**Background**

Schools teach soldering and simple control with small kits that pupils build and keep. They need a line-following robot car kit: a two-wheel-drive car that follows a printed black line with nothing to program. The maker produces small moulded plastic components and will sell 100,000 kits a year.

**Goals**

- Follow a 15 mm black line on white paper at 0.08 to 0.15 m/s on fresh cells, after adjustment to the classroom's light.
- Show the pupil which side is being driven.
- Give 0.02 N m at each driven wheel in running, and survive 0.05 N m when a wheel is held still.
- Run for 5 hours on one set of cells.
- Let beginners aged 12 and up do the soldering and final assembly with an ordinary iron, side cutters, pliers and a screwdriver.

**Constraints**

- Supply: two AA cells (IEC LR6, at most 14.5 mm across and 50.5 mm long), 3 V in all. The pupil changes them by hand.
- The finished car fits a storage tray compartment 120 mm long, 95 mm wide and 55 mm high.
- Mass at most 175 g with cells.
- A cell may be pushed down with 30 N while the car stands on a table.
- Wheels must interchange with those that schools keep in stock, which fit a 5.4 mm round shaft with two flats 3.7 mm apart.
- Indoor use on tables and floors, at room temperature.
- Factory cost at most 2.80 euros a kit, without cells.
- The maker's tool room builds moulds with two side slides at most. Its assembly benches have hand presses and screwdrivers, but no plastic welding.

**Design reasoning**

## What the track and the tray ask for

The cheapest steering runs one motor at a time. The car pivots on the idle wheel, so it advances at half the driven wheel's rim speed. For 0.08 to 0.15 m/s the rim must run at 0.16 to 0.30 m/s. On a 38 mm tyre that is 80 to 151 rpm.

The structural load is the 30 N push on a cell. With the finger 25 mm off the centreline and the tyres 73.6 mm apart, the nearer wheel takes at most 30 × (36.8 + 25) / 73.6 = 25 N. The second case is the held wheel at 0.05 N m.

## One plate, with cells above and motors below

| Choice | Taken | Alternative, and why it loses |
|---|---|---|
| Chassis | The circuit board itself | A 2 mm moulded plate with 5 mm spacers raises the car from 49 to 56 mm, over the limit of 55. A 1 mm steel plate of 105 × 72 adds 59 g and breaks the mass limit. Either costs another piece. |
| Cells | Across the car | Lengthwise, the 58 × 31.6 holder adds 26 mm: 131 mm against 120. |
| Motors | Lengthwise | End to end across the car, two motors of 37.5 mm and two wheels of 7.5 mm take 90 mm before any gears or walls. |
| Control | Dual comparator, one motor at a time | Two motors at once draw about 0.62 A: 2 Ah / 0.62 A = 3.2 h. A microcontroller adds cost and a program. |
| Front support | M5 bolt with a domed nut | A castor needs more pieces and has its own swing to clear. |

The board is 105 × 72 × 1.6 mm. Behind its front ears it is 58 mm wide right to the tail, about 5 mm clear of each wheel. A tail of the full 72 mm would stop stock wheels at about 40 mm across. The gear drives are taped underneath. The holder's ends lie above those drives, so a push on a cell passes almost straight down. Taking the drives' middles as supports, the board sees 30 × 40 / 4 = 300 N mm. Over a 30 mm strip that is 300 / 12.8 = 23 MPa, which is low for FR4, whose bending strength is over 300 MPa.

## Seeing a 15 mm line

Two phototransistors sit 20 mm apart, 61 mm ahead of the axle and 6 mm above the floor. Photoresistors contain cadmium, which has no place in a kit that children solder. A centred line just reaches their inner edges, so a small drift darkens one of them. Two clear LEDs ahead of them light the paper. The darker sensor runs the opposite motor and turns the car back.

Each sensor has a 10 k trimmer for balance. A PNP transistor rated at 0.5 A feeds each motor, which stalls at 0.45 A. A red LED beside each motor supply shows the driven side. Leaded parts and a single copper side suit beginners and the price.

With a wheel held still the car draws 0.53 A, and each of the switch's two poles is rated at 0.5 A. One pole therefore feeds the motors' transistors, and the other the comparator, sensors and floor LEDs. The floor LEDs take 2 × (3 − 2) / 51 = 0.04 A, which leaves 0.53 − 0.04 = 0.49 A on the busier pole. The transistor's own voltage drop lowers that a little more.

A resettable fuse stands between the battery's plus pad and the switch. Without it, two fresh cells of about 0.3 ohm each would drive 3 / 0.6 = 5 A through a short. It holds 0.9 A and trips at 1.8 A. Its 0.1 ohm takes 0.05 V at 0.53 A, which slows the motors a little.

## From 5,200 rpm to a walking line

The bought size 130 motor runs at 5,200 rpm without load and gives 0.85 mN m at 0.25 A. The speed range allows ratios from 34 to 65. With four meshes at 88 % (0.60 in all), 0.02 N m needs at least 20 / (0.85 × 0.60) = 39:1.

A worm at about 40 % efficiency needs 20 / (0.85 × 0.4) = 59:1, which leaves the car at 0.09 m/s before any load. I take a crown gear, which turns the drive through 90 degrees, and three spur meshes: 26/8 × 28/16 × 30/14 × 35/9 = 47.4:1. That gives 24 mN m in running and 51 mN m at the motor's 1.8 mN m stall.

All spur meshes are module 0.5 with 44 teeth a pair, so one 11 mm centre distance serves all three. Two gears share a fixed pin and two share the wheel's axis, which keeps the gearbox 22.4 mm high. At stall the last mesh carries 50 / 8.75 = 5.7 N. Over a 2.3 mm face, that is 5.7 / (2.3 × 0.5 × 0.3) = 17 MPa, which acetal carries: it yields at about 60.

In a pivot the skid slides on a lever about equal to the track. If it carries a third of the 1.5 N weight at a friction of 0.3, the tyre must push with 0.15 N. The drive offers 0.02 / 0.019 = 1.05 N.

## Carrying a wheel on a plastic shaft

A plastic journal in one 1.2 mm wall can't hold a wheel upright. A steel axle is therefore pressed into the output gear and runs in the inner shell, about 14 mm from the outer bearing. Under 25 N the moulded shaft sees 25 × 6.3 = 158 N mm where its flats begin. With a section modulus of 9.9 mm³ that is 16 MPa, or about 32 at the 0.2 mm fillet there, against acetal's 60. The steel axle reaches about 200 MPa, half the strength of the softest steel that its standard allows. The wheel can still rock by about 0.7 degrees: (0.1 + 0.075) / 14.4.

Both sides use the same drive, turned over about its length. One set of moulds serves 200,000 drives a year.

## Pieces, materials and processes

| Pieces | Material | Process, and what it asks of the shape |
|---|---|---|
| Board | FR4 | Etched, drilled, routed; rounded inner corners |
| Gearbox shells | ABS | Injection moulded, 0.6° draft, no slides |
| Gears, spacer | Acetal | Injection moulded; gates kept off running faces |
| Motor strap | TPU | Injection moulded; two slides form the eyes |
| Wheel | ABS | Injection moulded; two slides form the tyre groove |
| Cell holder | ABS | Injection moulded; floor slots under clips and ramps, two slides |
| Tyre | Natural rubber | Compression moulded ring |
| Contact eyelets | Brass | Cold headed, then set with a star punch |
| Washers, link | Brass, nickel plated | Stamped strip |
| Pads | Foam tape | Die cut |

Motors, steel pins, screws, skid hardware, springs and electronics are bought. With no welding on the benches, the shells close on four pegs and two screws. The strap hooks on and keeps the motor in its socket.

## Wires, assembly and service

The battery leads are clinched under the eyelets, so no iron touches the ABS holder. They pass down through the board. The motor leads end near the board's ears, past the motors, where an iron reaches.

1. Press the pinion on the motor, load and grease the gears, close the shells, hook on the strap.
2. Rivet the holder's contacts.
3. Solder the board, low parts first; fit the skid, then the sensors and floor LEDs from below.
4. Fit tyres and wheels, tape on the drives and solder their leads.
5. Tape on the holder, solder its leads, plug in the comparator, fit the cells and balance the trimmers.

Cells, comparator, wheels and tyres come off again. Two screws open a gearbox, but the taped drive must first be peeled off, and its wheel and strap removed.

## Check against the brief

| Target | Verdict |
|---|---|
| 120 × 95 × 55 mm | Met: 105 × 84 × 49 |
| 175 g | Met by estimate: 155 g; to be weighed |
| 0.08 to 0.15 m/s | To be tested; 0.11 m/s without load |
| Follow the line in classroom light | Missed so far: the phototransistors' resistors have to be worked out; then to be tested |
| Show the driven side | Met: one red LED a side |
| 0.02 N m running | To be tested; 24 mN m calculated |
| 0.05 N m held | Teeth meet it by calculation, at 17 of 60 MPa. The switch isn't shown to: its busier pole carries 0.49 A and is rated at 0.5 A, which leaves 2% for the spread between motors. Their stall current has to be measured, and a stronger switch and transistors fitted if it exceeds 0.46 A; motor to be tested |
| 5 h | To be tested; 2 Ah / 0.33 A = 6 h |
| 30 N on a cell | Board (23 of 300 MPa) and wheel shaft (32 of 60 MPa) meet it by calculation; tape and holder to be tested |
| AA cells | Largest size fits: two take 29 of 29.2 mm across, and leave each spring 3.2 mm; grip on small cells and changing by hand to be tested |
| Stock wheels | Met only for wheels up to about 50 mm across and 13 mm wide: the shaft matches, but with larger ones the car outgrows the tray |
| Beginners and their tools | To be tested with a class |
| Indoors, tables and floors | Room temperature is met: ABS softens only near 90 °C; floors to be tested, with 5 mm under the floor LEDs |
| Two slides, no welding | Met |
| 2.80 euros | Not costed, which has to be done before release; shared drive moulds, board chassis and comparator serve it |

Some weak spots remain, and stay open until mended. The clips catch a 13.7 mm cell by only about 0.1 mm, by estimate; they must curl further over it. There are no flyback diodes, so the transistors see the motors' switching spikes; each motor needs one. The fuse guards the board, but the plus lead's 70 mm or so from the holder has only its insulation, and needs a sleeve. Worn cells may not reach the 1.8 A that trips the fuse, and a tripped fuse is hot to the touch. It must give way to one that trips lower but still holds 0.53 A, under a cover.

The model below doesn't have these two points settled yet. Both hold up its release, because the brief is missed:

1. Work out resistors that suit the phototransistors. What each one passes over white paper and over the line, in a dim and in a bright classroom, has to be measured first.
2. Ask the buyer how large the stock wheels are: above about 38 + 2 × (55 − 49) = 50 mm across, or 7.5 + (95 − 84) / 2 = 13 mm wide, the car outgrows the tray.

design.py (build123d, millimetres) builds the pieces and their assembly, and ends with product, the parts list, where each made piece names the folder of its shop programs. Its other words: bodies: what moves as one, the first standing still; joins: how the copies of a body hold; joints: a tree, each at 0 in the pose drawn; stops: copies that meet at the end of a range; couples: gears, screws, belts and cables; rolls: how it runs on the floor; springs: their two ends; cables: drawn only; order: each copy with the way it comes from, and how far; show: about six seconds of the product at work; along: threaded on before the wire is fixed; yearly: how many are made in a year; spec: the ratings, loads, sizes and flows of such a product; drives: what moves each axis. Part 1 of 2:

FILE: design.py
"""Line-following car kit: a circuit board on two gear motors and a skid. x forward, y left, z up; the axle is at x = 0."""
import math

from build123d import *


DRAFT = 0.6
SLOPE = math.tan(math.radians(DRAFT))
ON = (Align.CENTER, Align.CENTER, Align.MIN)
UNDER = (Align.CENTER, Align.CENTER, Align.MAX)
SIDES = (-1, 1)  # right, left

# Wheel and tyre
TYRE_D, TYRE_CORD = 38, 2.8
TYRE_GRIP = 0.4  # the groove's root stretches the ring by this much on the radius
RIM_D, RIM_BORE, RIM_W, WEB_T = 35, 29.6, 4.8, 1.8
HUB_D, HUB_H, HUB_END = 7.8, 5.7, 1.2
HUB_GRIP = 0.02  # the bore's round sides centre the wheel on the shaft
FLAT_PLAY, CRUSH_RIB_R, CRUSH, CRUSH_PITCH = 0.2, 0.5, 0.1, 2.4  # four ribs crush on the shaft's flats, so that no torque reaches the screw
STUD_D, STUD_HOLE, STUD_H, STUD_RADII = 3.5, 1.6, 6.3, (5.3, 9.8)
RIB_T, RIB_H = 1, 2.6
WHEEL_ANGLE = 10
WHEEL_SCREW = (2.2, 7, 4.2, 1.8)  # thread, length, head across and high; it forms its own thread in the shaft, whose grip locks it

# Gearbox: x from the output shaft to the motor, z outboard from the parting
BOX_REAR, BOX_FRONT, BOX_H, BOX_HALF, BOX_R, WALL = -11.3, 25.7, 22.4, 9.3, 4, 1.2
SOCKET_END, SOCKET_R, SOCKET_HALF, SOCKET_PLAY = 37.5, 11.15, 8.7, 0.1
PIN_PITCH, PIN_D, PIN_L, PIN_FOOT, PIN_END_ROOM = 11, 2, 18, -8.3, 0.4
AXLE_L = 20  # a steel axle of the pins' size is pressed into the output gear, and runs in the inner shell 14 from the outer journal
AXLE_SEAT_DEPTH = 7.6  # the seat runs on into the wheel screw's pilot hole, so that the longest axle doesn't bottom
PIN_SEAT = 1.95  # across the flats of a hexagon, which crush and centre the pin
PIN_BOSS_D, REAR_BOSS_TOP, FRONT_BOSS_TOP, GEAR_BORE = 4.4, -3.1, -5.1, 2.15
NUB_D, NUB_H = 4.2, 1.9
PIT_D, PIT_DEPTH, PIT_AT, FRONT_R = 1.6, 0.2, (8, 9.4), 0.6
MOUNT_AT, MOUNT_D = (20.6, 8.75), 2.8
SCREW_AT, SCREW_SINK, SCREW_BOSS_D = (23.2, 6.2), 1.2, 4.4
SHELL_SCREW = (1.8, 14, 3.4, 1.5)
PEGS_AT, PEG_D, PEG_H, PEG_COLUMN_D, PEG_BOSS_D = ((-8.8, 8.7), (23.8, 9.3)), 1.5, 2, 2.2, 3.6
TAB_L, TAB_W, TAB_T, TAB_HOLE = 5, 5, 2.2, 2.6
LUG_X, LUG_L, LUG_W, LUG_H, HOOK_L, HOOK_T = 32.2, 2.6, 5, 2.2, 1.4, 1
JOURNAL_D, JOURNAL_END, JOURNAL_PLAY = 6.5, 10.5, 0.2
LEAD_IN, TOOTH_LEAD_IN = 0.3, 0.4  # chamfers of bores and seats, and of the tooth ends that slide into mesh
SHAFT_D, SHAFT_FLATS, SHAFT_END = 5.4, 3.7, 18.9  # the TT gear motor's standard double-flat shaft

# Gears, 47.4:1; a spur gear is (teeth, profile shift, addendum, dedendum)
MODULE, PRESSURE_ANGLE, TOOTH_THINNING, ROOT_DISH = 0.5, 20, 0.04, 0.1
MOTOR_PINION, PINION_L, PINION_BORE = (8, 0.4, 0.85, 1.1), 5, 1.95
CROWN_TEETH, CROWN_D, CROWN_RADII, CROWN_TIP_W, CROWN_ROOT_W = 26, 15.3, (6.3, 7.5), (0.48, 0.36), (1, 1.5)
CROWN_PINION, SECOND_WHEEL = (16, 0.1, 1, 1.25), (28, -0.1, 1, 1.25)
SECOND_PINION, THIRD_WHEEL = (14, 0.2, 1, 1.25), (30, -0.2, 1, 1.25)
THIRD_PINION, OUTPUT_WHEEL = (9, 0.4, 0.85, 1.35), (35, -0.4, 1.15, 1.25)
GEAR_HUB_D, COLLAR_D, SPACER_D, END_PLAY = 4.4, 9, 5, 0.1
GATE_R, GATE_WELL_D, GATE_SINK = 4.6, 2.2, 0.4  # each gate's stub stays in a well of the web, or behind the spacer's flat, clear of all running faces
CROWN_Z = (-5, -4, -2.8, -1.8, 1.2, 3)  # hub, disc, tooth roots, tooth tips, end of the pinion, hub
SECOND_Z = (-1.3, 0.8, 5.1)  # wheel, pinion, end
THIRD_Z = (3.1, 4.7, 7.9)
OUTPUT_Z = (5.2, 5.4, 7.7, 8)  # hub, wheel, collar, journal
AXLE_FOOT = PIN_FOOT + 2 * END_PLAY  # the axle stands on its bore's floor while the output gear is pressed down onto the second gear

# 130 motor: z along the shaft from the can's front face
MOTOR_D, MOTOR_FLATS, CAN_L, CAN_T, MOTOR_L = 20.1, 15.1, 20, 0.5, 25
BUSH_D, BUSH_L, CAP_BOSS_D, CAP_BOSS_L, CAP_WALL, CAP_R = 6.15, 1.6, 10, 2.2, 1, 2.5
MOTOR_SHAFT_D, MOTOR_SHAFT_L, MOTOR_SHAFT_OUT, MOTOR_BORE = 2, 37.5, 9.4, 2.05
KNURL_D, KNURL_ROOT_D, KNURL_RIDGES = 2.15, 1.85, 12  # under the pinion
CRIMP_W, CRIMP_L = 3, 1.5
CAP_FLAT, CAP_SLOT, CAP_SLOT_Y = 4, (4, 0.9, 1.2), 2.6
ARMATURE_D, ARMATURE_Z, POLE_W, MAGNET_Z, AIR_GAP = 12.8, (-14, -5), 1.8, (-16, -3), 0.4
COMMUTATOR_D, BRUSH_T, BRUSH_H, TAG_X, TAG_Z = 4, 0.2, 2, 5.6, -21.8

# Motor strap
STRAP_T, STRAP_W, STRAP_R, STRAP_INSIDE, RING_D, RING_HOLE = 0.9, 8.4, 3.2, 8.6, 16.6, 10.2
EYE_FROM, EYE_TO, EYE_W, WINDOW_L, WINDOW_W = 29.7, 38, 11.2, 4, 6
STRAP_STRETCH, EYE_STRETCH = 0.35, 0.25  # it is that much short at the motor and at the lugs, and so pulls the motor home
STRAP_END = BOX_FRONT + MOTOR_L + STRAP_T - STRAP_STRETCH

# Chassis board
BOARD_REAR, BOARD_L, BOARD_W, BOARD_T, WAIST_W = -32.5, 105, 72, 1.6, 58
NOSE_R, EAR_R, EAR_FILLET, CORNER_R = 55, 3.5, 4.5, 2.5
SKID_X, SKID_HOLE = 63.5, 5.3
LEAD_HOLE, TRIMMER_HOLE, WIRE_HOLE_Y, WIRE_HOLE_D = 0.8, 1, -8, 4
TAPE_T, MOTOR_PAD, MOTOR_PAD_R, MOTOR_PAD_X, HOLDER_PAD, HOLDER_PAD_R = 1, (30, 20), 1, 7.7, (30, 52), 3

# Heights and tracks
AXLE_Z = TYRE_D / 2
BOARD_Z = AXLE_Z + BOX_H / 2 + TAPE_T
TOP_Z = BOARD_Z + BOARD_T
GEARBOX_Y = 20
WHEEL_Z = SHAFT_END - (HUB_H - HUB_END)  # the wheel's inner face, from the gearbox's parting

# Skid
SKID_BOLT = (5, 30, 8.6, 3.3)
NUT_AF, NUT_H, CAP_NUT_H, CAP_HEX_H, CAP_DOME_D = 8, 4.7, 8.5, 3.2, 7.6
CAP_NUT_FLOOR = TOP_Z - SKID_BOLT[1]  # the hex nut clamps the board; the cap nut clamps nothing, and is locked by tightening it on the bolt's tip

# Holder for two IEC LR6 (AA) cells
CELL_D, CELL_L, CELL_PITCH = 14.3, 50.3, 14.5
PLUS_POLE_D, PLUS_POLE_H, MINUS_POLE_D, CELL_END_D, CELL_END_DEPTH = 5.1, 1.2, 7, 10.5, 0.3
HOLDER_X, HOLDER_W, HOLDER_L, HOLDER_H, HOLDER_R = 11.8, 31.6, 58, 12.3, 3
FLOOR_T, END_T, SIDE_T = 1.1, 1.4, 1.1
SIDE_INSIDE = HOLDER_W / 2 - (FLOOR_T + CELL_D / 2) * SLOPE - SIDE_T
CELL_Z = FLOOR_T + CELL_D / 2
CLIP_FROM, CLIP_TO, CLIP_WRAP, CLIP_LIP_T, FINGER_DIP = 10.5, 24, 50, 1, 1.2  # the clips curl over the cells to this angle above their middles
CLIP_LIP = Vector(CELL_PITCH / 2, CELL_Z) + Vector(CELL_D / 2, 0).rotate(Axis.Z, CLIP_WRAP)
CLIP_TOP = CLIP_LIP.Y + CLIP_LIP_T
KEEL_T, KEEL_TOP = 0.9, 6  # ribs between the cells keep each one under its clips
RECESS_D, RECESS_DEPTH, NOTCH_W, NOTCH_H, END_HOLE_D = 6.6, 0.2, 3.8, 1.6, 2
EYELET_D, EYELET_BORE, EYELET_SOLID, EYELET_HOLE = 2.4, 1.5, 0.3, 2.6
EYELET_HEAD_D, EYELET_HEAD_H, EYELET_RIM = 4.8, 0.9, 0.25  # a dome, over which the cell's pip slides
STAR_D, STAR_T, STAR_POINTS, STAR_W = 4.8, 0.3, 6, 1
CONTACT_D, CONTACT_T = EYELET_HEAD_D, 0.3
RAMP_W, RAMP_FOOT, RAMP_PROUD = 4, CELL_Z + CONTACT_D / 2 + 0.1, CONTACT_T + EYELET_RIM + 0.05  # it leads the pip onto the dome
SPRING_WIRE, SPRING_BASE_R, SPRING_TIP_R, SPRING_HALF_TURNS = 0.6, 3.5, 2.5, 7  # the stock conical spring for an AA cell's negative end
SPRING_HEAD_D = 4  # the head of the spring's eyelet, and the anvil that backs it, pass down the cone's bore
SPRING_FREE, SPRING_RATE = 6.5, 1.6  # it presses the cell with 5 N
SPRING_EYE_GRIP = 0.04  # its eye is that much tighter than the eyelet's shank, and keeps contact by itself
CONTACT_Y = HOLDER_L / 2 - END_T
SPRING_L = 2 * (CONTACT_Y - CONTACT_T) - EYELET_HEAD_H - CELL_L
EYELET_GRIP = CONTACT_T + END_T - RECESS_DEPTH
HOLDER_Z = TOP_Z + TAPE_T

# Places on the board, (x, y); a pair is mirrored about the centre line
SWITCH_AT, CHIP_AT, TRIMMER_AT = (-28.4, 0), (-13, 0), (-23.3, 21.7)
BASE_RESISTORS_X = (36.5, 32.5)
TRANSISTOR_AT, PULL_UP_AT, SENSOR_RESISTOR_AT = (42.4, 6.6), (51.2, 7), (55.2, 7)
LAMP_RESISTOR_AT, FLOOR_RESISTOR_AT = (55.5, 20), (59, 20)
CAPACITOR_AT, RED_LED_AT, FLOOR_LED_AT, SENSOR_AT = (65.3, 16.7), (57.2, 31.8), (67.8, 10), (61, 10)
MOTOR_PLUS_AT, MOTOR_MINUS_AT = (51.5, 24.4), (54.6, 28.9)
FUSE_AT, SUPPLY_PLUS_AT, SUPPLY_MINUS_AT = (-29, -13), (-24.5, -10), (-20, -14)

# Electronic parts: z = 0 is the face of the board that they stand on
PITCH, LEAD_D, LEAD_END = 2.54, 0.5, BOARD_T + 1
RESISTOR_L, RESISTOR_D, RESISTOR_Z = 6, 2.4, 1.5
LED_D, LED_H, LED_FLANGE_D, LED_FLANGE_H, LED_FLAT = 5, 8.6, 5.8, 1, 2.6
CAPACITOR_D, CAPACITOR_H = 5, 11
TO92_D, TO92_FLAT, TO92_H, TO92_Z = 4.8, 1.4, 4.6, 2.7
SENSOR_T, SENSOR_HEIGHT, FLOOR_LED_HEIGHT = 5.2, 6, 5
FUSE_W, FUSE_T, FUSE_H, FUSE_Z = 7.4, 3, 9, 3
SOCKET_SIZE, CHIP_SIZE, CHIP_Z = (10.2, 10, 3.6), (9.3, 6.4, 3.3), 4  # DIP-8
SOCKET_CONTACT, CHIP_LEG, SOCKET_SLOT = (1.1, 0.8), (0.5, 0.25), (0.6, 0.23)
SWITCH_W, SWITCH_BASE_H, SWITCH_H, PLUNGER, PLUNGER_TOP, SWITCH_STROKE = 8, 4.6, 8.2, (3, 2.4), 12.2, 1.5
TRIMMER_W, TRIMMER_Z, TRIMMER_T, ROTOR_D, ROTOR_H, TRIMMER_TURN = 6.4, 3, 2.2, 6, 1.7, 105
TRIMMER_BLADE, TRIMMER_SHOULDER = (0.8, 0.3), 1.4  # the RM-065's stamped legs, which stand on their shoulders
SOLDER_D, TRIMMER_SOLDER_D, SOLDER_H, WIRE_D = 1.5, 2, 0.8, 1.2
RED_LED_Z, FLOOR_LED_Z, SENSOR_Z = 0.2, BOARD_Z - FLOOR_LED_HEIGHT - LED_H, BOARD_Z - SENSOR_HEIGHT - SENSOR_T

# Leads of each package, from its middle
RESISTOR_PINS = [(0, s * 1.5 * PITCH) for s in SIDES]
LED_PINS = [(k * PITCH / 2, 0) for k in (1, -1)]  # the cathode, at the flange's flat, and the anode
CAPACITOR_PINS = [(s, 0) for s in SIDES]
SENSOR_PINS = [(0, s * PITCH / 2) for s in SIDES]
FUSE_PINS = [(0, s * PITCH) for s in SIDES]
TRANSISTOR_PINS = [(k * 1.8, 0) for k in (1, 0, -1)]
CHIP_PINS = [(s * k * PITCH, s * 1.5 * PITCH) for s in (1, -1) for k in (1.5, 0.5, -0.5, -1.5)]
SWITCH_PINS = [(s * 2.5, k * 2.5) for s in SIDES for k in (-1, 0, 1)]
TRIMMER_PINS = [(-2.5, -2.5), (0, 2.5), (2.5, -2.5)]


def pair(at, turned=False):
    """The right and the left place of a part on the board; turned: the right one faces the other way."""
    return [Location((at[0], s * at[1], 0), 180 if turned and s < 0 else 0) for s in SIDES]


RESISTORS = [Pos(x, 0) for x in BASE_RESISTORS_X] + [p for at in (PULL_UP_AT, SENSOR_RESISTOR_AT, LAMP_RESISTOR_AT, FLOOR_RESISTOR_AT) for p in pair(at)]
RED_LED_PLACES = [place * Rot(0, 0, 90 * s) for place, s in zip(pair(RED_LED_AT), SIDES)]
PACKAGES = [(RESISTORS, RESISTOR_PINS), (RED_LED_PLACES + pair(FLOOR_LED_AT), LED_PINS), (pair(CAPACITOR_AT), CAPACITOR_PINS), (pair(SENSOR_AT), SENSOR_PINS),
            (pair(TRANSISTOR_AT), TRANSISTOR_PINS), ([Pos(*CHIP_AT)], CHIP_PINS), ([Pos(*SWITCH_AT)], SWITCH_PINS), ([Pos(*FUSE_AT)], FUSE_PINS)]
LEAD_HOLES = [tuple((place * Pos(*pin)).position)[:2] for places, pins in PACKAGES for place in places for pin in pins]
TRIMMER_HOLES = [tuple((place * Pos(*pin)).position)[:2] for place in pair(TRIMMER_AT, True) for pin in TRIMMER_PINS]


def level(z):
    return Plane.XY.offset(z)


def both(at):
    return [(at[0], s * at[1]) for s in SIDES]


def flatted(d, flats):
    """A circle with two flats square to y."""
    with BuildSketch() as s:
        Circle(d / 2)
        Rectangle(d + 1, flats, mode=Mode.INTERSECT)
    return s.sketch


# ---- Chassis

def board_outline():
    half, waist, nose = BOARD_W / 2, WAIST_W / 2, BOARD_REAR + BOARD_L
    centre = Vector(nose - NOSE_R, 0)
    ear = centre + Vector(math.sqrt((NOSE_R - EAR_R) ** 2 - (half - EAR_R) ** 2), half - EAR_R)
    hollow = Vector(ear.X - math.sqrt((EAR_R + EAR_FILLET) ** 2 - (waist + EAR_FILLET - ear.Y) ** 2), waist + EAR_FILLET)
    a, b, c = (hollow.X, waist), hollow + (ear - hollow).normalized() * EAR_FILLET, centre + (ear - centre).normalized() * NOSE_R
    with BuildSketch() as s:
        with BuildLine():
            Polyline((BOARD_REAR, 0), (BOARD_REAR, waist), a)
            RadiusArc(a, b, -EAR_FILLET)
            ThreePointArc(b, (ear.X, half), c)
            RadiusArc(c, (nose, 0), NOSE_R)
            mirror(about=Plane.XZ)
        make_face()
        fillet([v for v in s.vertices() if v.X < BOARD_REAR + 1 and abs(v.Y) > 1], CORNER_R)
    return s.sketch


def make_board():
    with BuildPart() as p:
        extrude(board_outline(), BOARD_T, dir=(0, 0, 1))
        with Locations((SKID_X, 0)):
            Hole(SKID_HOLE / 2)
        with Locations((HOLDER_X, WIRE_HOLE_Y)):
            Hole(WIRE_HOLE_D / 2)
        with Locations(*LEAD_HOLES):
            Hole(LEAD_HOLE / 2)
        with Locations(*TRIMMER_HOLES):
            Hole(TRIMMER_HOLE / 2)
    return p.part


def make_motor_pad():
    with BuildPart() as p:
        with BuildSketch():
            RectangleRounded(*MOTOR_PAD, MOTOR_PAD_R)
        extrude(amount=TAPE_T)
    return p.part


def make_holder_pad():
    with BuildPart() as p:
        with BuildSketch():
            RectangleRounded(*HOLDER_PAD, HOLDER_PAD_R)  # it reaches under the cells' ends, where a finger pushes
            with Locations((0, WIRE_HOLE_Y)):
                Circle(WIRE_HOLE_D / 2, mode=Mode.SUBTRACT)
        extrude(amount=TAPE_T)
    return p.part


def pan_screw(d, length, head_d, head_h, point):
    """A cross-recessed pan head screw; point: the length over which its tip tapers."""
    tip = max(d / 2 - point, 0.2)
    with BuildPart() as p:
        with BuildSketch(Plane.XZ):
            with BuildLine():
                Polyline((0.28 * head_d, head_h), (0, head_h), (0, -length), (tip, -length), (d / 2, point - length), (d / 2, 0), (head_d / 2, 0), (head_d / 2, 0.45 * head_h))
                RadiusArc((head_d / 2, 0.45 * head_h), (0.28 * head_d, head_h), -0.3 * head_d)
            make_face()
        revolve(axis=Axis.Z)
        for plane in (Plane.XZ, Plane.YZ):
            with BuildSketch(plane):
                Polygon((-0.3 * head_d, head_h), (-0.1 * head_d, 0.25 * head_h), (0.1 * head_d, 0.25 * head_h), (0.3 * head_d, head_h), align=None)
            extrude(amount=0.06 * head_d, both=True, mode=Mode.SUBTRACT)
    return p.part


def make_skid_bolt():
    return pan_screw(*SKID_BOLT, 0.5)


def make_wheel_screw():
    return pan_screw(*WHEEL_SCREW, 1.7)


def make_shell_screw():
    return pan_screw(*SHELL_SCREW, 1.4)


def hexagon(height):
    """An M5 nut's hexagon with its corners chamfered."""
    with BuildPart() as p:
        Cylinder(NUT_AF / 2 + 0.7, height, align=ON)
        chamfer(p.edges().filter_by(GeomType.CIRCLE), 0.6)
        with BuildSketch():
            RegularPolygon(NUT_AF / 2, 6, major_radius=False)
        extrude(amount=height, mode=Mode.INTERSECT)
    return p.part


def make_skid_nut():
    with BuildPart() as p:
        add(hexagon(NUT_H))
        Hole(SKID_BOLT[0] / 2)
    return p.part


def make_cap_nut():
    with BuildPart() as p:
        add(hexagon(CAP_HEX_H))
        Cylinder(CAP_DOME_D / 2, CAP_NUT_H - CAP_DOME_D / 2, align=ON)
        with Locations((0, 0, CAP_NUT_H - CAP_DOME_D / 2)):
            Sphere(CAP_DOME_D / 2, arc_size1=0, align=ON)
        Cylinder(SKID_BOLT[0] / 2, CAP_NUT_H - CAP_NUT_FLOOR, align=ON, mode=Mode.SUBTRACT)
    return p.part


# ---- Wheel: z outboard from its flat inner face

def make_wheel():
    with BuildPart() as p:
        with BuildSketch(Plane.XZ) as section:
            Polygon((0, 0), (RIM_D / 2, 0), (RIM_D / 2, RIM_W), (RIM_BORE / 2 + 0.2, RIM_W), (RIM_BORE / 2, WEB_T), (HUB_D / 2 + 0.1, WEB_T), (HUB_D / 2, HUB_H), (0, HUB_H), align=None)
            fillet([v for v in section.vertices() if RIM_BORE / 2 - 0.1 < v.X < RIM_D / 2 - 0.1 or abs(v.Y - WEB_T) < 0.01], 0.6)
            with Locations((TYRE_D / 2 - TYRE_CORD / 2 + TYRE_GRIP, RIM_W / 2)):
                Circle(TYRE_CORD / 2, mode=Mode.SUBTRACT)
        revolve(axis=Axis.Z)
        with BuildSketch(level(WEB_T)):
            Rectangle(RIM_BORE + 0.6, RIB_T)
            Rectangle(RIB_T, RIM_BORE + 0.6)
        extrude(amount=RIB_H, taper=DRAFT)
        for radius in STUD_RADII:
            with Locations(level(WEB_T)), PolarLocations(radius, 4):
                Cone(STUD_D / 2 + 0.06, STUD_D / 2, STUD_H - WEB_T, align=ON)
            with Locations(level(STUD_H)), PolarLocations(radius, 4):
                Cone(STUD_HOLE / 2 - 0.05, STUD_HOLE / 2, STUD_H - WEB_T - 0.5, align=UNDER, mode=Mode.SUBTRACT)
        extrude(flatted(SHAFT_D - HUB_GRIP, SHAFT_FLATS + FLAT_PLAY), HUB_H - HUB_END, mode=Mode.SUBTRACT)
        chamfer([e for e in p.edges().group_by(Axis.Z)[0] if e.length < 2 * SHAFT_D], 0.3)
        with Locations(level(1)), GridLocations(CRUSH_PITCH, SHAFT_FLATS + 2 * (CRUSH_RIB_R - CRUSH), 2, 2):
            Cylinder(CRUSH_RIB_R, HUB_H - HUB_END - 1, align=ON)
            Cone(CRUSH_RIB_R / 2, CRUSH_RIB_R, 0.6, align=UNDER)
        Hole(WHEEL_SCREW[0] / 2 + 0.1)
    return p.part


def make_tyre():
    with BuildPart() as p:
        Torus((TYRE_D - TYRE_CORD) / 2, TYRE_CORD / 2)
    return p.part


# ---- Gearbox shells: z from the parting face outward

def box_outline(inset):
    with BuildSketch() as s:
        with Locations(((BOX_REAR + BOX_FRONT) / 2, 0)):
            Rectangle(BOX_FRONT - BOX_REAR - 2 * inset, BOX_H - 2 * inset)
        fillet(s.vertices().group_by(Axis.X)[0], BOX_R - inset)
        if inset < FRONT_R:
            fillet(s.vertices().group_by(Axis.X)[-1], FRONT_R - inset)
    return s.sketch


def socket_form(d, half, start, end, lean):
    """Half of a flatted cylinder along x; lean: the draft of its two ends."""
    with BuildPart() as p:
        with Locations(((start + end) / 2, 0, 0)):
            Cylinder(d / 2, end - start + 2, rotation=(0, 90, 0))
        with BuildSketch(Plane.XZ):
            Polygon((start, 0), (end, 0), (end - half * lean, half), (start + half * lean, half), align=None)
        extrude(amount=d, both=True, mode=Mode.INTERSECT)
    return p.part


def gear_room(column_d):
    """The hollow of a shell, less the columns in its corners."""
    with BuildPart() as p:
        extrude(box_outline(WALL), BOX_HALF - WALL, taper=DRAFT)
        fillet(p.edges().group_by(Axis.Z)[-1], 0.3)
        for at, d in ((MOUNT_AT, MOUNT_D + 2), (SCREW_AT, SCREW_BOSS_D), *zip(PEGS_AT, (column_d, PEG_BOSS_D))):
            with Locations(*both(at)):
                Cone(d / 2, d / 2 + BOX_HALF * SLOPE, BOX_HALF, align=ON, mode=Mode.SUBTRACT)
    return p.part.solids().sort_by(SortBy.VOLUME)[-1]


def motor_room():
    with BuildPart() as p:
        add(socket_form(MOTOR_D + 2 * SOCKET_PLAY, MOTOR_FLATS / 2 + SOCKET_PLAY, BOX_FRONT - 0.1, SOCKET_END + 1, SLOPE))
        with Locations((BOX_FRONT - 1, 0, 0)):
            Cylinder((BUSH_D + SOCKET_PLAY) / 2, 3, rotation=(0, 90, 0))
    return p.part


def hook_window():
    """The opening under the strap's hook, through which the core forms it."""
    with BuildPart() as p:
        with Locations((LUG_X, 0, 0)):
            Box(HOOK_L + 0.4, LUG_W + 0.4, SOCKET_HALF + LUG_H - HOOK_T, align=(Align.MAX, Align.CENTER, Align.MIN))
    return p.part


def shell(column_d):
    top = SOCKET_HALF + LUG_H
    with BuildPart() as p:
        extrude(box_outline(0), BOX_HALF, taper=DRAFT)
        fillet(p.edges().group_by(Axis.Z)[-1], 0.4)
        add(socket_form(2 * SOCKET_R, SOCKET_HALF, BOX_FRONT - 0.6, SOCKET_END, SLOPE))
        with BuildSketch(Plane.XZ) as lug:
            Polygon((LUG_X - HOOK_L, SOCKET_HALF), (LUG_X + LUG_L, SOCKET_HALF), (LUG_X + LUG_L - 0.8, top), (LUG_X - HOOK_L, top), align=None)
            fillet(lug.vertices().group_by(Axis.Y)[-1].sort_by(Axis.X)[-1], 1)
        extrude(amount=LUG_W / 2, both=True)
        add([gear_room(column_d), motor_room(), hook_window()], mode=Mode.SUBTRACT)
        with Locations(*both(MOUNT_AT)):
            Cone(MOUNT_D / 2, MOUNT_D / 2 - BOX_HALF * SLOPE, BOX_HALF, align=ON, mode=Mode.SUBTRACT)
        with Locations(level(BOX_HALF)), Locations(*both(PEGS_AT[0])):
            Cylinder(PIT_D / 2, PIT_DEPTH, align=UNDER, mode=Mode.SUBTRACT)
    return p.part


def lead_in(d):
    """The chamfer at the mouth of a bore that runs up from z = 0."""
    with BuildPart() as p:
        Cone(d / 2 + LEAD_IN, d / 2 - 0.2, LEAD_IN + 0.2, align=ON)
    return p.part


def pin_seat(depth):
    with BuildPart() as p:
        with BuildSketch():
            RegularPolygon(PIN_SEAT / 2, 6, major_radius=False)
        extrude(amount=depth)
        add(lead_in(PIN_D))
    return p.part


def make_inner_shell():
    with BuildPart() as p:
        add(shell(PEG_COLUMN_D))
        with BuildSketch():
            with Locations((BOX_REAR + 0.5, 0)):
                Rectangle(TAB_L + 0.5, TAB_W, align=(Align.MAX, Align.CENTER))
            with Locations((BOX_REAR - TAB_L / 2, 0)):
                Circle(TAB_HOLE / 2, mode=Mode.SUBTRACT)
        extrude(amount=TAB_T)
        for x, top in ((0, REAR_BOSS_TOP), (PIN_PITCH, FRONT_BOSS_TOP)):
            with Locations((x, 0, -top)):
                Cone(PIN_BOSS_D / 2, PIN_BOSS_D / 2 + 0.1, BOX_HALF - WALL + top, align=ON)
        with Locations((PIN_PITCH, 0, -FRONT_BOSS_TOP)):
            add(pin_seat(FRONT_BOSS_TOP - PIN_FOOT), mode=Mode.SUBTRACT)
        with Locations(level(-REAR_BOSS_TOP)):  # the axle's inner bearing, whose floor takes a push on the wheel
            Cylinder(GEAR_BORE / 2, REAR_BOSS_TOP - PIN_FOOT + END_PLAY, align=ON, mode=Mode.SUBTRACT)
            add(lead_in(GEAR_BORE), mode=Mode.SUBTRACT)
        with Locations(*both(SCREW_AT)):
            Cone(0.4 * SHELL_SCREW[0] + 0.04, 0.4 * SHELL_SCREW[0] - 0.04, BOX_HALF, align=ON, mode=Mode.SUBTRACT)
            add(lead_in(0.8 * SHELL_SCREW[0]), mode=Mode.SUBTRACT)
        with Locations(*[q for at in PEGS_AT for q in both(at)]):
            Cylinder(PEG_D / 2, PEG_H - 0.3, align=UNDER)
            with Locations((0, 0, 0.3 - PEG_H)):
                Cone(PEG_D / 2 - 0.3, PEG_D / 2, 0.3, align=UNDER)
    return p.part


def make_outer_shell():
    with BuildPart() as p:
        add(shell(PEG_BOSS_D))
        with Locations((PIN_PITCH, 0, BOX_HALF)):
            Cylinder(NUB_D / 2, NUB_H, align=ON)
        fillet(p.edges().group_by(Axis.Z)[-1], 0.5)
        with Locations((PIN_PITCH, 0, BOX_HALF + NUB_H), *[(*at, BOX_HALF) for at in both(PIT_AT)]):
            Cylinder(PIT_D / 2, PIT_DEPTH, align=UNDER, mode=Mode.SUBTRACT)
        with Locations((PIN_PITCH, 0, BOX_HALF - WALL)):
            add(pin_seat(PIN_FOOT + PIN_L + PIN_END_ROOM - BOX_HALF + WALL), mode=Mode.SUBTRACT)
        Hole((JOURNAL_D + JOURNAL_PLAY) / 2)
        with Locations(level(BOX_HALF - WALL)):
            add(lead_in(JOURNAL_D + JOURNAL_PLAY), mode=Mode.SUBTRACT)
        with Locations(level(BOX_HALF)), Locations(*both(SCREW_AT)):
            Cylinder(SHELL_SCREW[2] / 2 + 0.1, SCREW_SINK, align=UNDER, mode=Mode.SUBTRACT)
        with Locations(*both(SCREW_AT)):
            Cone(SHELL_SCREW[0] / 2 + 0.18, SHELL_SCREW[0] / 2 + 0.08, BOX_HALF, align=ON, mode=Mode.SUBTRACT)
        with Locations(*[q for at in PEGS_AT for q in both(at)]):
            Cone(PEG_D / 2 + 0.08, PEG_D / 2, BOX_HALF - WALL - 0.3, align=ON, mode=Mode.SUBTRACT)
    return p.part


def strap_section(thickness):
    """The strap's U, seen from above, filled in from the given distance outside its inner face."""
    end, half = STRAP_END - STRAP_T + thickness, STRAP_INSIDE + thickness
    spread = (end - EYE_FROM) * SLOPE
    with BuildSketch(Plane.XZ) as s:
        Polygon((EYE_FROM, -half - spread), (end, -half), (end, half), (EYE_FROM, half + spread), align=None)
        fillet(s.vertices().group_by(Axis.X)[-1], STRAP_R + thickness)
    return s.sketch


def make_strap():
    end = STRAP_END
    with BuildPart() as p:
        with BuildSketch() as side:
            spread = (end - EYE_TO) * SLOPE
            Polygon((end, -STRAP_W / 2), (end, STRAP_W / 2), (EYE_TO, STRAP_W / 2 + spread), (EYE_TO, EYE_W / 2), (EYE_FROM, EYE_W / 2 + spread),
                    (EYE_FROM, -EYE_W / 2 - spread), (EYE_TO, -EYE_W / 2), (EYE_TO, -STRAP_W / 2 - spread), align=None)
            fillet(side.vertices().group_by(Axis.X)[0], 1.5)
        extrude(amount=BOX_H / 2, both=True)
        with BuildSketch(Plane.YZ.offset(end)):
            Circle(RING_D / 2)
        extrude(amount=-2 * STRAP_R)
        extrude(strap_section(STRAP_T), BOX_H / 2, both=True, mode=Mode.INTERSECT)
        extrude(strap_section(0), BOX_H / 2, both=True, mode=Mode.SUBTRACT)
        with Locations(Plane.YZ.offset(end)):
            Cylinder(RING_HOLE / 2, 2 * STRAP_T, align=UNDER, mode=Mode.SUBTRACT)
        with Locations((LUG_X + EYE_STRETCH + WINDOW_L / 2, 0)):
            Box(WINDOW_L, WINDOW_W, BOX_H, mode=Mode.SUBTRACT)
    return p.part


# ---- Gears, at their heights in the gearbox; each has a tooth on +x

def spur(teeth, shift, addendum, dedendum):
    """An involute outline; each flank is one arc through three points of the involute."""
    angle, pitch_r = math.radians(PRESSURE_ANGLE), MODULE * teeth / 2
    base, tip, root = pitch_r * math.cos(angle), pitch_r + MODULE * (addendum + shift), pitch_r - MODULE * (dedendum - shift)
    thickness, foot = MODULE * (math.pi / 2 + 2 * shift * math.tan(angle)) - TOOTH_THINNING, max(base, root + ROOT_DISH)

    def flank(r, tooth, side):
        roll = math.acos(min(base / r, 1))
        a = 2 * math.pi * tooth / teeth + side * (thickness / (2 * pitch_r) + math.tan(angle) - angle - math.tan(roll) + roll)
        return r * math.cos(a), r * math.sin(a)

    with BuildSketch() as s:
        edges = []
        for k in range(teeth):
            for side in SIDES:
                edges.append(Edge.make_three_point_arc(*(flank(r, k, side) for r in (foot, (foot + tip) / 2, tip))))
                if root + ROOT_DISH < base:
                    edges.append(Edge.make_line(flank(root + ROOT_DISH, k, side), flank(base, k, side)))
            edges.append(Edge.make_line(flank(tip, k, -1), flank(tip, k, 1)))
            edges.append(Edge.make_three_point_arc(flank(root + ROOT_DISH, k, 1), flank(root, k + 0.5, 0), flank(root + ROOT_DISH, k + 1, -1)))
        add(Face(Wire(edges)))
    return s.sketch


def toothed(gear, z0, z1):
    with BuildPart() as p:
        with BuildSketch(level(z0)):
            add(spur(*gear))
        extrude(amount=z1 - z0, dir=(0, 0, 1))
    return p.part


def entering(gear, z0, z1):
    """A pinion whose upper tooth ends are chamfered, so that the next wheel slides into mesh."""
    teeth, shift, addendum, _ = gear
    tip = MODULE * (teeth / 2 + addendum + shift)
    with BuildPart() as p:
        add(toothed(gear, z0, z1))
        with BuildSketch(Plane.XZ):
            Polygon((tip - TOOTH_LEAD_IN, z1), (tip + 1, z1), (tip + 1, z1 - TOOTH_LEAD_IN - 1), align=None)
        revolve(axis=Axis.Z, mode=Mode.SUBTRACT)
    return p.part


def running_bore(z0, z1):
    with BuildPart() as p:
        with Locations(level(z0)):
            Cylinder(GEAR_BORE / 2, z1 - z0, align=ON)
            add(lead_in(GEAR_BORE))
    return p.part


def gate_well(z):
    with BuildPart() as p:
        with Locations((GATE_R, 0, z)):
            Cone(GATE_WELL_D / 2, GATE_WELL_D / 2 - 0.2, GATE_SINK, align=ON)
    return p.part


def make_pinion():
    """A flat punch presses it on until the punch lands on the shaft's end."""
    with BuildPart() as p:
        add(toothed(MOTOR_PINION, 0, PINION_L))
        Hole(PINION_BORE / 2)
        with Locations(Location((0, 0, PINION_L), (180, 0, 0))):
            add(lead_in(PINION_BORE), mode=Mode.SUBTRACT)
    return p.part


def crown_tooth():
    root, tip = CROWN_Z[2:4]
    with BuildPart() as p:
        for r, top, foot in zip(CROWN_RADII, CROWN_TIP_W, CROWN_ROOT_W):
            with BuildSketch(Plane.YZ.offset(r)):
                Polygon((-foot / 2, root), (foot / 2, root), (top / 2, tip), (-top / 2, tip), align=None)
        loft(ruled=True)
    return p.part


def make_crown_gear():
    hub, disc, root, _, pinion, end = CROWN_Z
    with BuildPart() as p:
        with Locations(level(hub)):
            Cylinder(GEAR_HUB_D / 2, end - hub, align=ON)
        with Locations(level(disc)):
            Cylinder(CROWN_D / 2, root - disc, align=ON)
        with PolarLocations(0, CROWN_TEETH):
            add(crown_tooth())
        add(entering(CROWN_PINION, root, pinion))
        add(running_bore(hub, end), mode=Mode.SUBTRACT)
    return p.part


def compound_gear(wheel, pinion, heights):
    with BuildPart() as p:
        add(toothed(wheel, *heights[:2]))
        add(entering(pinion, *heights[1:]))
        add([running_bore(*heights[::2]), gate_well(heights[0])], mode=Mode.SUBTRACT)
    return p.part


def make_second_gear():
    return compound_gear(SECOND_WHEEL, SECOND_PINION, SECOND_Z)


def make_third_gear():
    return compound_gear(THIRD_WHEEL, THIRD_PINION, THIRD_Z)


def make_output_gear():
    hub, wheel, collar, journal = OUTPUT_Z
    with BuildPart() as p:
        add(toothed(OUTPUT_WHEEL, wheel, collar))
        for d, z0, z1 in ((SPACER_D, hub, wheel), (COLLAR_D, collar, journal), (JOURNAL_D, journal, JOURNAL_END)):
            with Locations(level(z0)):
                Cylinder(d / 2, z1 - z0, align=ON)
        chamfer(p.edges().group_by(Axis.Z)[-1], 2 * LEAD_IN, LEAD_IN, reference=p.faces().filter_by(GeomType.CYLINDER).sort_by(Axis.Z)[-1])
        with BuildSketch(level(JOURNAL_END)):
            add(flatted(SHAFT_D, SHAFT_FLATS))
        extrude(amount=SHAFT_END - JOURNAL_END)
        fillet(p.edges(Select.LAST).group_by(Axis.Z)[0], 0.2)
        chamfer(p.edges().group_by(Axis.Z)[-1], LEAD_IN)
        with Locations(level(hub)):
            add(pin_seat(AXLE_SEAT_DEPTH), mode=Mode.SUBTRACT)
        add(gate_well(wheel), mode=Mode.SUBTRACT)
        with Locations(level(SHAFT_END)):
            Cylinder(0.4 * WHEEL_SCREW[0], WHEEL_SCREW[1] - HUB_END + 0.6, align=UNDER, mode=Mode.SUBTRACT)
    return p.part


def make_spacer():
    foot, top = REAR_BOSS_TOP + END_PLAY, SECOND_Z[0] - END_PLAY
    with BuildPart() as p:
        with BuildSketch(level(foot)):
            Circle(SPACER_D / 2)
            with Locations((SPACER_D - GATE_SINK, 0)):
                Rectangle(SPACER_D, SPACER_D, mode=Mode.SUBTRACT)
        extrude(amount=top - foot)
        add(running_bore(foot, top), mode=Mode.SUBTRACT)
    return p.part


def dowel(length):
    with BuildPart() as p:
        Cylinder(PIN_D / 2, length, align=ON)
        chamfer(p.edges().filter_by(GeomType.CIRCLE), 0.2)
    return p.part


def make_gear_pin():
    return dowel(PIN_L)


def make_axle():
    return dowel(AXLE_L)


# ---- Parts of the bought 130 motor; its solder tags face +y

def make_motor_can():
    with BuildPart() as p:
        extrude(flatted(MOTOR_D, MOTOR_FLATS), -CAN_L)
        fillet(p.edges().group_by(Axis.Z)[-1], 0.8)
        Cylinder(BUSH_D / 2, BUSH_L, align=ON)
        with BuildSketch(level(-CAN_T)):
            add(flatted(MOTOR_D - 2 * CAN_T, MOTOR_FLATS - 2 * CAN_T))
        extrude(amount=-CAN_L, mode=Mode.SUBTRACT)
        Hole(MOTOR_BORE / 2)
        with Locations(level(-CAN_L)), GridLocations(MOTOR_D, CRIMP_W + 1, 2, 2):
            Box(2, 1, CRIMP_L, align=ON, mode=Mode.SUBTRACT)
    return p.part


def make_motor_brush():
    """A leaf on the commutator, which leaves the cap and ends as a solder tag; it is symmetric about z = 0."""
    inner, outside = COMMUTATOR_D / 2, MOTOR_FLATS / 2
    with BuildPart() as p:
        with BuildSketch():
            Polygon((inner, -1), (inner + BRUSH_T, -1), (inner + BRUSH_T, outside), (TAG_X + 1, outside), (TAG_X + 1, outside + BRUSH_T), (inner, outside + BRUSH_T), align=None)
        extrude(amount=BRUSH_H / 2, both=True)
        with Locations(Plane.XZ.offset(-outside)), Locations((TAG_X, 0)):
            Cylinder(0.5, 1, mode=Mode.SUBTRACT)
    return p.part


BRUSHES = [Pos(0, 0, TAG_Z) * Rot(0, turn, 0) for turn in (0, 180)]


def make_motor_cap():
    with BuildPart() as p:
        with BuildSketch(level(-CAN_L)):
            add(flatted(MOTOR_D, MOTOR_FLATS))
        extrude(amount=CAN_L - MOTOR_L)
        fillet(p.edges().group_by(Axis.Z)[0], CAP_R)
        with BuildSketch(level(-MOTOR_L)):
            Circle(CAP_BOSS_D / 2)
            with Locations((0, -CAP_FLAT - CAP_BOSS_D / 2)):
                Rectangle(CAP_BOSS_D, CAP_BOSS_D, mode=Mode.SUBTRACT)
        extrude(amount=-CAP_BOSS_L)
        chamfer(p.edges().group_by(Axis.Z)[0], 0.3)
        with Locations((0, CAP_SLOT_Y, -MOTOR_L - CAP_BOSS_L)):
            Box(*CAP_SLOT, align=ON, mode=Mode.SUBTRACT)
        with BuildSketch(level(-CAN_L)):
            add(flatted(MOTOR_D - 2 * CAN_T, MOTOR_FLATS - 2 * CAN_T))
        extrude(amount=CRIMP_L + 0.5)
        with Locations(level(CAP_WALL - MOTOR_L)):
            Cylinder(MOTOR_FLATS / 2 - CAN_T - CAP_WALL, MOTOR_L, align=ON, mode=Mode.SUBTRACT)
        with Locations(level(-CAN_L)), GridLocations(MOTOR_D, 0, 2, 1):
            Box(3, CRIMP_W + 0.6, MOTOR_L, align=UNDER, mode=Mode.SUBTRACT)
        Hole(MOTOR_BORE / 2)
        with Locations(*BRUSHES):
            add(make_motor_brush(), mode=Mode.SUBTRACT)
    return p.part


def make_motor_magnet():
    with BuildPart() as p:
        with BuildSketch(level(MAGNET_Z[0])):
            Circle(MOTOR_D / 2 - CAN_T)
            Circle(ARMATURE_D / 2 + AIR_GAP, mode=Mode.SUBTRACT)
            Polygon((0, 0), (MOTOR_D, -MOTOR_D), (MOTOR_D, MOTOR_D), align=None, mode=Mode.INTERSECT)
        extrude(amount=MAGNET_Z[1] - MAGNET_Z[0])
    return p.part


def make_motor_rotor():
    with BuildPart() as p:
        with BuildSketch(level(ARMATURE_Z[0])):
            Circle(ARMATURE_D / 2)
            Circle(ARMATURE_D / 2 - 0.9, mode=Mode.SUBTRACT)
            with PolarLocations(ARMATURE_D / 2, 3, start_angle=60):
                Rectangle(3, 1.8, mode=Mode.SUBTRACT)
            with PolarLocations(ARMATURE_D / 4 - 0.2, 3):
                Rectangle(ARMATURE_D / 2 - 0.4, POLE_W)
        extrude(amount=ARMATURE_Z[1] - ARMATURE_Z[0])
        with Locations(level(MOTOR_SHAFT_OUT - PINION_L)):
            Cylinder(MOTOR_SHAFT_D / 2, MOTOR_SHAFT_L - PINION_L, align=UNDER)
        with BuildSketch(level(MOTOR_SHAFT_OUT - PINION_L)):
            Polygon(*[Vector((KNURL_D, KNURL_ROOT_D)[k % 2] / 2, 0).rotate(Axis.Z, 180 * k / KNURL_RIDGES) for k in range(2 * KNURL_RIDGES)], align=None)
        extrude(amount=PINION_L)
        with BuildSketch(Plane.XZ):  # the knurl's lead-in
            Polygon((KNURL_D / 2 - LEAD_IN, MOTOR_SHAFT_OUT), (KNURL_D / 2 + LEAD_IN, MOTOR_SHAFT_OUT), (KNURL_D / 2 + LEAD_IN, MOTOR_SHAFT_OUT - 4 * LEAD_IN), align=None)
        revolve(axis=Axis.Z, mode=Mode.SUBTRACT)
        with Locations(level(-CAN_T - 0.1)):  # thrust sleeve, core and commutator
            Cylinder(COMMUTATOR_D / 2, MOTOR_L - CAP_WALL - CAN_T - 0.2, align=UNDER)
    return p.part


def make_motor_winding():
    length = ARMATURE_Z[1] - ARMATURE_Z[0]
    with BuildPart() as coil:
        with BuildSketch(Plane.YZ.offset(COMMUTATOR_D / 2)):
            with Locations((0, sum(ARMATURE_Z) / 2)):
                RectangleRounded(5.2, length + 3.4, 2)
                Rectangle(POLE_W, length, mode=Mode.SUBTRACT)
        extrude(amount=2.7)
    with BuildPart() as p:
        with PolarLocations(0, 3):
            add(coil.part)
        with Locations(level(ARMATURE_Z[0] - 0.3)):  # the wire from coil to coil
            Cylinder(COMMUTATOR_D / 2 + 0.7, 2, align=UNDER)
        Hole(COMMUTATOR_D / 2 + 0.05)
    return p.part


# ---- Battery holder: z from its underside, the cells lie along y

def clip_section():
    """The part of a side wall that curls over its cell; its lip lies on the cell, and its end slopes so that a cell cams it open."""
    outer, inner = SIDE_INSIDE + SIDE_T, SIDE_INSIDE
    back = CLIP_LIP + Vector(CLIP_LIP_T, 0).rotate(Axis.Z, CLIP_WRAP)
    with BuildSketch(Plane.XZ) as s:
        with BuildLine():
            Line((inner, CELL_Z), (outer, CELL_Z))
            TangentArc((outer, CELL_Z), back, tangent=(-SLOPE, 1))
            Line(back, CLIP_LIP)
            TangentArc((inner, CELL_Z), CLIP_LIP, tangent=(0, 1))
        make_face()
    return s.sketch


def clip_outlines():
    with BuildSketch(Plane.YZ) as s:
        Polygon((CLIP_FROM, CELL_Z), (CLIP_TO, CELL_Z), (CLIP_TO - 0.3, CLIP_TOP), (CLIP_FROM + 0.3, CLIP_TOP), align=None)
        fillet(s.vertices().group_by(Axis.Y)[-1], 1.5)
        mirror(about=Plane.YZ)
    return s.sketch


def clip_windows():
    """The slots in the floor through which the cavity forms the undersides of the clips."""
    near, far = CLIP_LIP.X - 0.3, SIDE_INSIDE + 0.1
    with BuildPart() as p:
        with BuildSketch():
            with GridLocations(near + far, CLIP_FROM + CLIP_TO, 2, 2):
                Rectangle(far - near, CLIP_TO - CLIP_FROM + 0.6)
        extrude(amount=CLIP_LIP.Y, taper=DRAFT)
    return p.part


def plus_ramp():
    """On the end wall above the rear cell's plus contact."""
    with BuildPart() as p:
        with BuildSketch(Plane.YZ.offset(-CELL_PITCH / 2)):
            Polygon((CONTACT_Y - RAMP_PROUD, RAMP_FOOT), (CONTACT_Y + 0.2, RAMP_FOOT), (CONTACT_Y + 0.2, HOLDER_H), (CONTACT_Y + 0.05, HOLDER_H), align=None)
        extrude(amount=RAMP_W / 2, both=True)
    return p.part


def ramp_windows():
    """The slots in the floor through which the cavity forms the undersides of the ramps."""
    with BuildPart() as p:
        with BuildSketch():
            with PolarLocations(0, 2), Locations((-CELL_PITCH / 2, CONTACT_Y + RAMP_FOOT * SLOPE + 0.03)):
                Rectangle(RAMP_W + 0.4, 1.6, align=(Align.CENTER, Align.MAX))
        extrude(amount=RAMP_FOOT, taper=DRAFT)
    return p.part

def make_holder():
    half = HOLDER_W / 2
    with BuildPart() as p:
        with BuildSketch(Plane.XZ) as end:
            Polygon((-half, 0), (half, 0), (half - HOLDER_H * SLOPE, HOLDER_H), (HOLDER_H * SLOPE - half, HOLDER_H), align=None)
            fillet(end.vertices().group_by(Axis.Y)[-1], HOLDER_R)
        extrude(amount=HOLDER_L / 2, both=True)
        with BuildSketch(level(CELL_Z)):
            Rectangle(2 * SIDE_INSIDE, 2 * CONTACT_Y)
        extrude(amount=FLOOR_T - CELL_Z, taper=DRAFT, mode=Mode.SUBTRACT)
        fillet(p.edges(Select.LAST).group_by(Axis.Z)[0].filter_by(Axis.X), 0.5)
        with BuildSketch(level(CELL_Z)):
            Rectangle(HOLDER_W + 2, 2 * CONTACT_Y)
        extrude(amount=HOLDER_H, taper=-DRAFT, mode=Mode.SUBTRACT)
        fillet([e for e in p.edges().filter_by(Axis.X) if abs(e.center().Z - CELL_Z) < 0.01], 1.5)
        add([clip_windows(), ramp_windows()], mode=Mode.SUBTRACT)
        with BuildSketch(Plane.YZ):
            with Locations((0, CELL_Z)):
                RectangleRounded(2 * CLIP_FROM - 1, 2 * FINGER_DIP, 1)
        extrude(amount=HOLDER_W, both=True, mode=Mode.SUBTRACT)
        with BuildPart(mode=Mode.PRIVATE) as clip:
            extrude(clip_section(), HOLDER_L / 2, both=True)
            extrude(clip_outlines(), HOLDER_W, both=True, mode=Mode.INTERSECT)
        with PolarLocations(0, 2):
            add([clip.part, plus_ramp()])
        with BuildSketch(level(KEEL_TOP)):
            with GridLocations(0, CLIP_FROM + CLIP_TO + 1, 1, 2):
                Rectangle(KEEL_T, CLIP_TO - CLIP_FROM - 1)
        extrude(amount=FLOOR_T - KEEL_TOP, taper=-DRAFT)
        with Locations(*both((0, WIRE_HOLE_Y))):
            Hole(WIRE_HOLE_D / 2)
        with Locations(*[Plane((x * CELL_PITCH / 2, s * HOLDER_L / 2, CELL_Z), z_dir=(0, s, 0)) for x in SIDES for s in SIDES]):
            CounterBoreHole(EYELET_HOLE / 2, RECESS_D / 2, RECESS_DEPTH, END_T + 0.5)
        with Locations(Plane((0, HOLDER_L / 2, CELL_Z), z_dir=(0, 1, 0))):
            Hole(END_HOLE_D / 2, END_T + 0.5)
        with Locations((0, -HOLDER_L / 2, FLOOR_T + 0.1)):
            Box(NOTCH_W, 2 * END_T + 0.4, NOTCH_H, align=ON, mode=Mode.SUBTRACT)
    return p.part


def eyelet(grip, head_d):
    """As set; z = 0 is the underside of its domed head."""
    with BuildPart() as p:
        with BuildSketch(Plane.XZ):
            with BuildLine():
                Polyline((0, EYELET_HEAD_H), (0, 0), (head_d / 2, 0), (head_d / 2, EYELET_RIM))
                TangentArc((0, EYELET_HEAD_H), (head_d / 2, EYELET_RIM), tangent=(1, 0))
            make_face()
        revolve(axis=Axis.Z)
        Cylinder(EYELET_D / 2, grip, align=UNDER)
        with BuildSketch(level(-grip)):
            Circle(EYELET_D / 2 + 0.3)
            with PolarLocations(STAR_D / 4, STAR_POINTS):
                Rectangle(STAR_D / 2, STAR_W)
        extrude(amount=-STAR_T)
        with Locations(level(-EYELET_SOLID)):
            Cylinder(EYELET_BORE / 2, grip + STAR_T, align=UNDER, mode=Mode.SUBTRACT)
    return p.part


def make_eyelet():
    return eyelet(EYELET_GRIP, EYELET_HEAD_D)


def make_spring_eyelet():
    return eyelet(EYELET_GRIP + SPRING_WIRE, SPRING_HEAD_D)


def make_contact_washer():
    with BuildPart() as p:
        Cylinder(CONTACT_D / 2, CONTACT_T, align=ON)
        Hole(EYELET_HOLE / 2)
    return p.part


def make_contact_link():
    with BuildPart() as p:
        with BuildSketch():
            SlotCenterToCenter(CELL_PITCH, CONTACT_D)
        extrude(amount=CONTACT_T)
        with GridLocations(CELL_PITCH, 0, 2, 1):
            Hole(EYELET_HOLE / 2)
    return p.part


def make_contact_spring():
    """As fitted; each bend is (angle, radius, pitch): an eye for the eyelet, a flat spiral out to the base, the cone in half turns, and a flat tip."""
    eye, rise = (EYELET_D - SPRING_EYE_GRIP + SPRING_WIRE) / 2, 2 * (SPRING_L - SPRING_WIRE) / SPRING_HALF_TURNS
    step = (SPRING_BASE_R - SPRING_TIP_R) / (SPRING_HALF_TURNS - 1)
    cone = [(180, SPRING_BASE_R - k * step, rise) for k in range(SPRING_HALF_TURNS)]
    points, inward = [Vector(eye, 0, SPRING_WIRE / 2)], Vector(-1, 0)
    for angle, radius, pitch in [(270, eye, 0), (180, (eye + SPRING_BASE_R + step / 2) / 2, 0), *cone, (105, SPRING_TIP_R, 0)]:
        centre = points[-1] + inward * radius
        points += [centre - inward.rotate(Axis.Z, a) * radius + Vector(0, 0, pitch * a / 360) for a in range(15, angle + 1, 15)]
        inward = inward.rotate(Axis.Z, angle)
    with BuildPart() as p:
        with BuildLine():
            path = Spline(*points)
        with BuildSketch(Plane(path @ 0, z_dir=path % 0)):
            Circle(SPRING_WIRE / 2)
        sweep(path=path)
    return p.part


def make_cell():
    with BuildPart() as p:
        with Locations(level(0.1)):
            Cylinder(CELL_D / 2, CELL_L - PLUS_POLE_H - 0.1, align=ON)
        fillet(p.edges().filter_by(GeomType.CIRCLE), 0.5)
        with Locations(level(0.1), level(CELL_L - PLUS_POLE_H)):
            Cylinder(CELL_END_D / 2, 2 * CELL_END_DEPTH, mode=Mode.SUBTRACT)
        Cylinder(MINUS_POLE_D / 2, 1, align=ON)
        Cylinder(PLUS_POLE_D / 2, CELL_L, align=ON)
        fillet(p.edges().group_by(Axis.Z)[-1], 0.3)
    return p.part


# ---- Bought electronic parts

def lead(*points):
    """A round lead that rises from its clipped end through the board, and on through the given points."""
    with BuildPart() as p:
        with BuildLine() as path:
            if len(points) > 1:
                FilletPolyline((0, 0, -LEAD_END), *points, radius=0.4)
            else:
                Line((0, 0, -LEAD_END), *points)
        with BuildSketch(level(-LEAD_END)):
            Circle(LEAD_D / 2)
        sweep(path=path.wire())
    return p.part


def make_solder_joint():
    with BuildPart() as p:
        Cone(LEAD_D / 2 + 0.1, SOLDER_D / 2, SOLDER_H, align=UNDER)
        Hole(LEAD_D / 2)
    return p.part


def make_trimmer_joint():
    with BuildPart() as p:
        Cone(TRIMMER_HOLE / 2 + 0.05, TRIMMER_SOLDER_D / 2, SOLDER_H, align=UNDER)
        Box(*TRIMMER_BLADE, SOLDER_H, align=UNDER, mode=Mode.SUBTRACT)
    return p.part


def make_resistor():
    r, half = RESISTOR_D / 2, RESISTOR_L / 2
    with BuildPart() as p:
        with BuildSketch(level(RESISTOR_Z)) as s:
            Polygon((0, -half), (r, -half), (r, 1.4 - half), (r - 0.2, 1.9 - half), (r - 0.2, half - 1.9), (r, half - 1.4), (r, half), (0, half), align=None)
            fillet([v for v in s.vertices() if v.X > 0.1 and abs(v.Y) > half - 0.1], 0.7)
        revolve(axis=Axis((0, 0, RESISTOR_Z), (0, 1, 0)))
    return p.part


def make_resistor_lead():
    return lead((0, 0, RESISTOR_Z), (0, RESISTOR_PINS[1][1] - RESISTOR_L / 2, RESISTOR_Z))


def led_lamp():
    with BuildPart() as p:
        Cylinder(LED_FLANGE_D / 2, LED_FLANGE_H, align=ON)
        with Locations((LED_FLAT + 1, 0)):
            Box(2, LED_FLANGE_D, LED_FLANGE_H, align=ON, mode=Mode.SUBTRACT)
        Cylinder(LED_D / 2, LED_H - LED_D / 2, align=ON)
        with Locations((0, 0, LED_H - LED_D / 2)):
            Sphere(LED_D / 2, arc_size1=0, align=ON)
    return p.part


def make_red_led():
    return led_lamp()


def make_floor_led():
    return led_lamp()


def make_red_led_lead():
    return lead((0, 0, RED_LED_Z))


def make_floor_led_lead():
    return lead((0, 0, FLOOR_LED_Z))


def make_phototransistor():
    """Its flat top sees the paper that the floor LED lights ahead of it."""
    with BuildPart() as p:
        with Locations(level(SENSOR_Z)):
            Cylinder(LED_FLANGE_D / 2, LED_FLANGE_H, align=ON)
            Cylinder(LED_D / 2, SENSOR_T, align=ON)
    return p.part


def make_phototransistor_lead():
    return lead((0, 0, SENSOR_Z))


def make_capacitor_sleeve():
    r = CAPACITOR_D / 2
    with BuildPart() as p:
        with BuildSketch(Plane.XZ) as s:
            Polygon((r - 0.8, 0), (r, 0), (r, CAPACITOR_H), (r - 0.8, CAPACITOR_H), align=None)
            fillet(s.vertices().group_by(Axis.X)[-1], 0.5)
            with Locations((r + 0.4, 2)):
                Circle(0.7, mode=Mode.SUBTRACT)
        revolve(axis=Axis.Z)
    return p.part


def make_capacitor():
    with BuildPart() as p:
        Cylinder(CAPACITOR_D / 2 - 0.8, CAPACITOR_H - 0.15, align=ON)
    return p.part


def make_capacitor_lead():
    return lead((0, 0, 0))


def make_transistor():
    with BuildPart() as p:
        with BuildSketch(level(TO92_Z)):
            Circle(TO92_D / 2)
            with Locations((0, TO92_FLAT + TO92_D / 2)):
                Rectangle(TO92_D, TO92_D, mode=Mode.SUBTRACT)
        extrude(amount=TO92_H)
        chamfer(p.edges().group_by(Axis.Z)[-1], 0.15)
    return p.part


def make_transistor_leg():
    crank = PITCH / 2 - TRANSISTOR_PINS[0][0]
    return lead((0, 0, 0.6), (crank, 0, TO92_Z - 0.8), (crank, 0, TO92_Z))


def make_transistor_base_leg():
    return lead((0, 0, TO92_Z))


def make_socket():
    with BuildPart() as p:
        Box(*SOCKET_SIZE, align=ON)
        with Locations(level(SOCKET_SIZE[2])):
            Box(SOCKET_SIZE[0], 5, 0.8, align=UNDER, mode=Mode.SUBTRACT)
            with Locations(*CHIP_PINS):
                Box(1.7, 1, 0.6, align=UNDER, mode=Mode.SUBTRACT)
                Box(*SOCKET_CONTACT, SOCKET_SIZE[2], align=UNDER, mode=Mode.SUBTRACT)
        Box(5, 3.4, 10, mode=Mode.SUBTRACT)
        with Locations((SOCKET_SIZE[0] / 2, 0)):
            Hole(1)
    return p.part


def make_socket_contact():
    with BuildPart() as p:
        add(lead((0, 0, 0)))
        Box(*SOCKET_CONTACT, SOCKET_SIZE[2] - 0.6, align=ON)
        with Locations(level(0.6)):
            Box(*SOCKET_SLOT, SOCKET_SIZE[2], align=ON, mode=Mode.SUBTRACT)  # the slot grips the leg's flats
    return p.part


def make_comparator():
    length, width, height = CHIP_SIZE
    with BuildPart() as p:
        with BuildSketch(level(CHIP_Z + height / 2)):
            Rectangle(length, width)
        extrude(amount=height / 2, both=True, taper=7)
        with Locations((length / 2, 0, CHIP_Z + height)):
            Cylinder(0.9, 0.7, align=UNDER, mode=Mode.SUBTRACT)
    return p.part


def make_comparator_leg():
    reach, knee, t, shoulder = CHIP_SIZE[1] / 2 - CHIP_PINS[0][1], CHIP_Z + CHIP_SIZE[2] / 2, CHIP_LEG[1] / 2, SOCKET_SIZE[2] - 0.3
    with BuildPart() as p:
        with BuildSketch(Plane.YZ) as s:
            Polygon((reach, knee - t), (-t, knee - t), (-t, shoulder), (t, shoulder), (t, knee + t), (reach, knee + t), align=None)
            fillet(s.vertices().sort_by_distance((1, knee + 1))[0], 0.4)
        extrude(amount=0.75, both=True)
        with Locations(level(0.6)):
            Box(*CHIP_LEG, SOCKET_SIZE[2], align=ON)
    return p.part
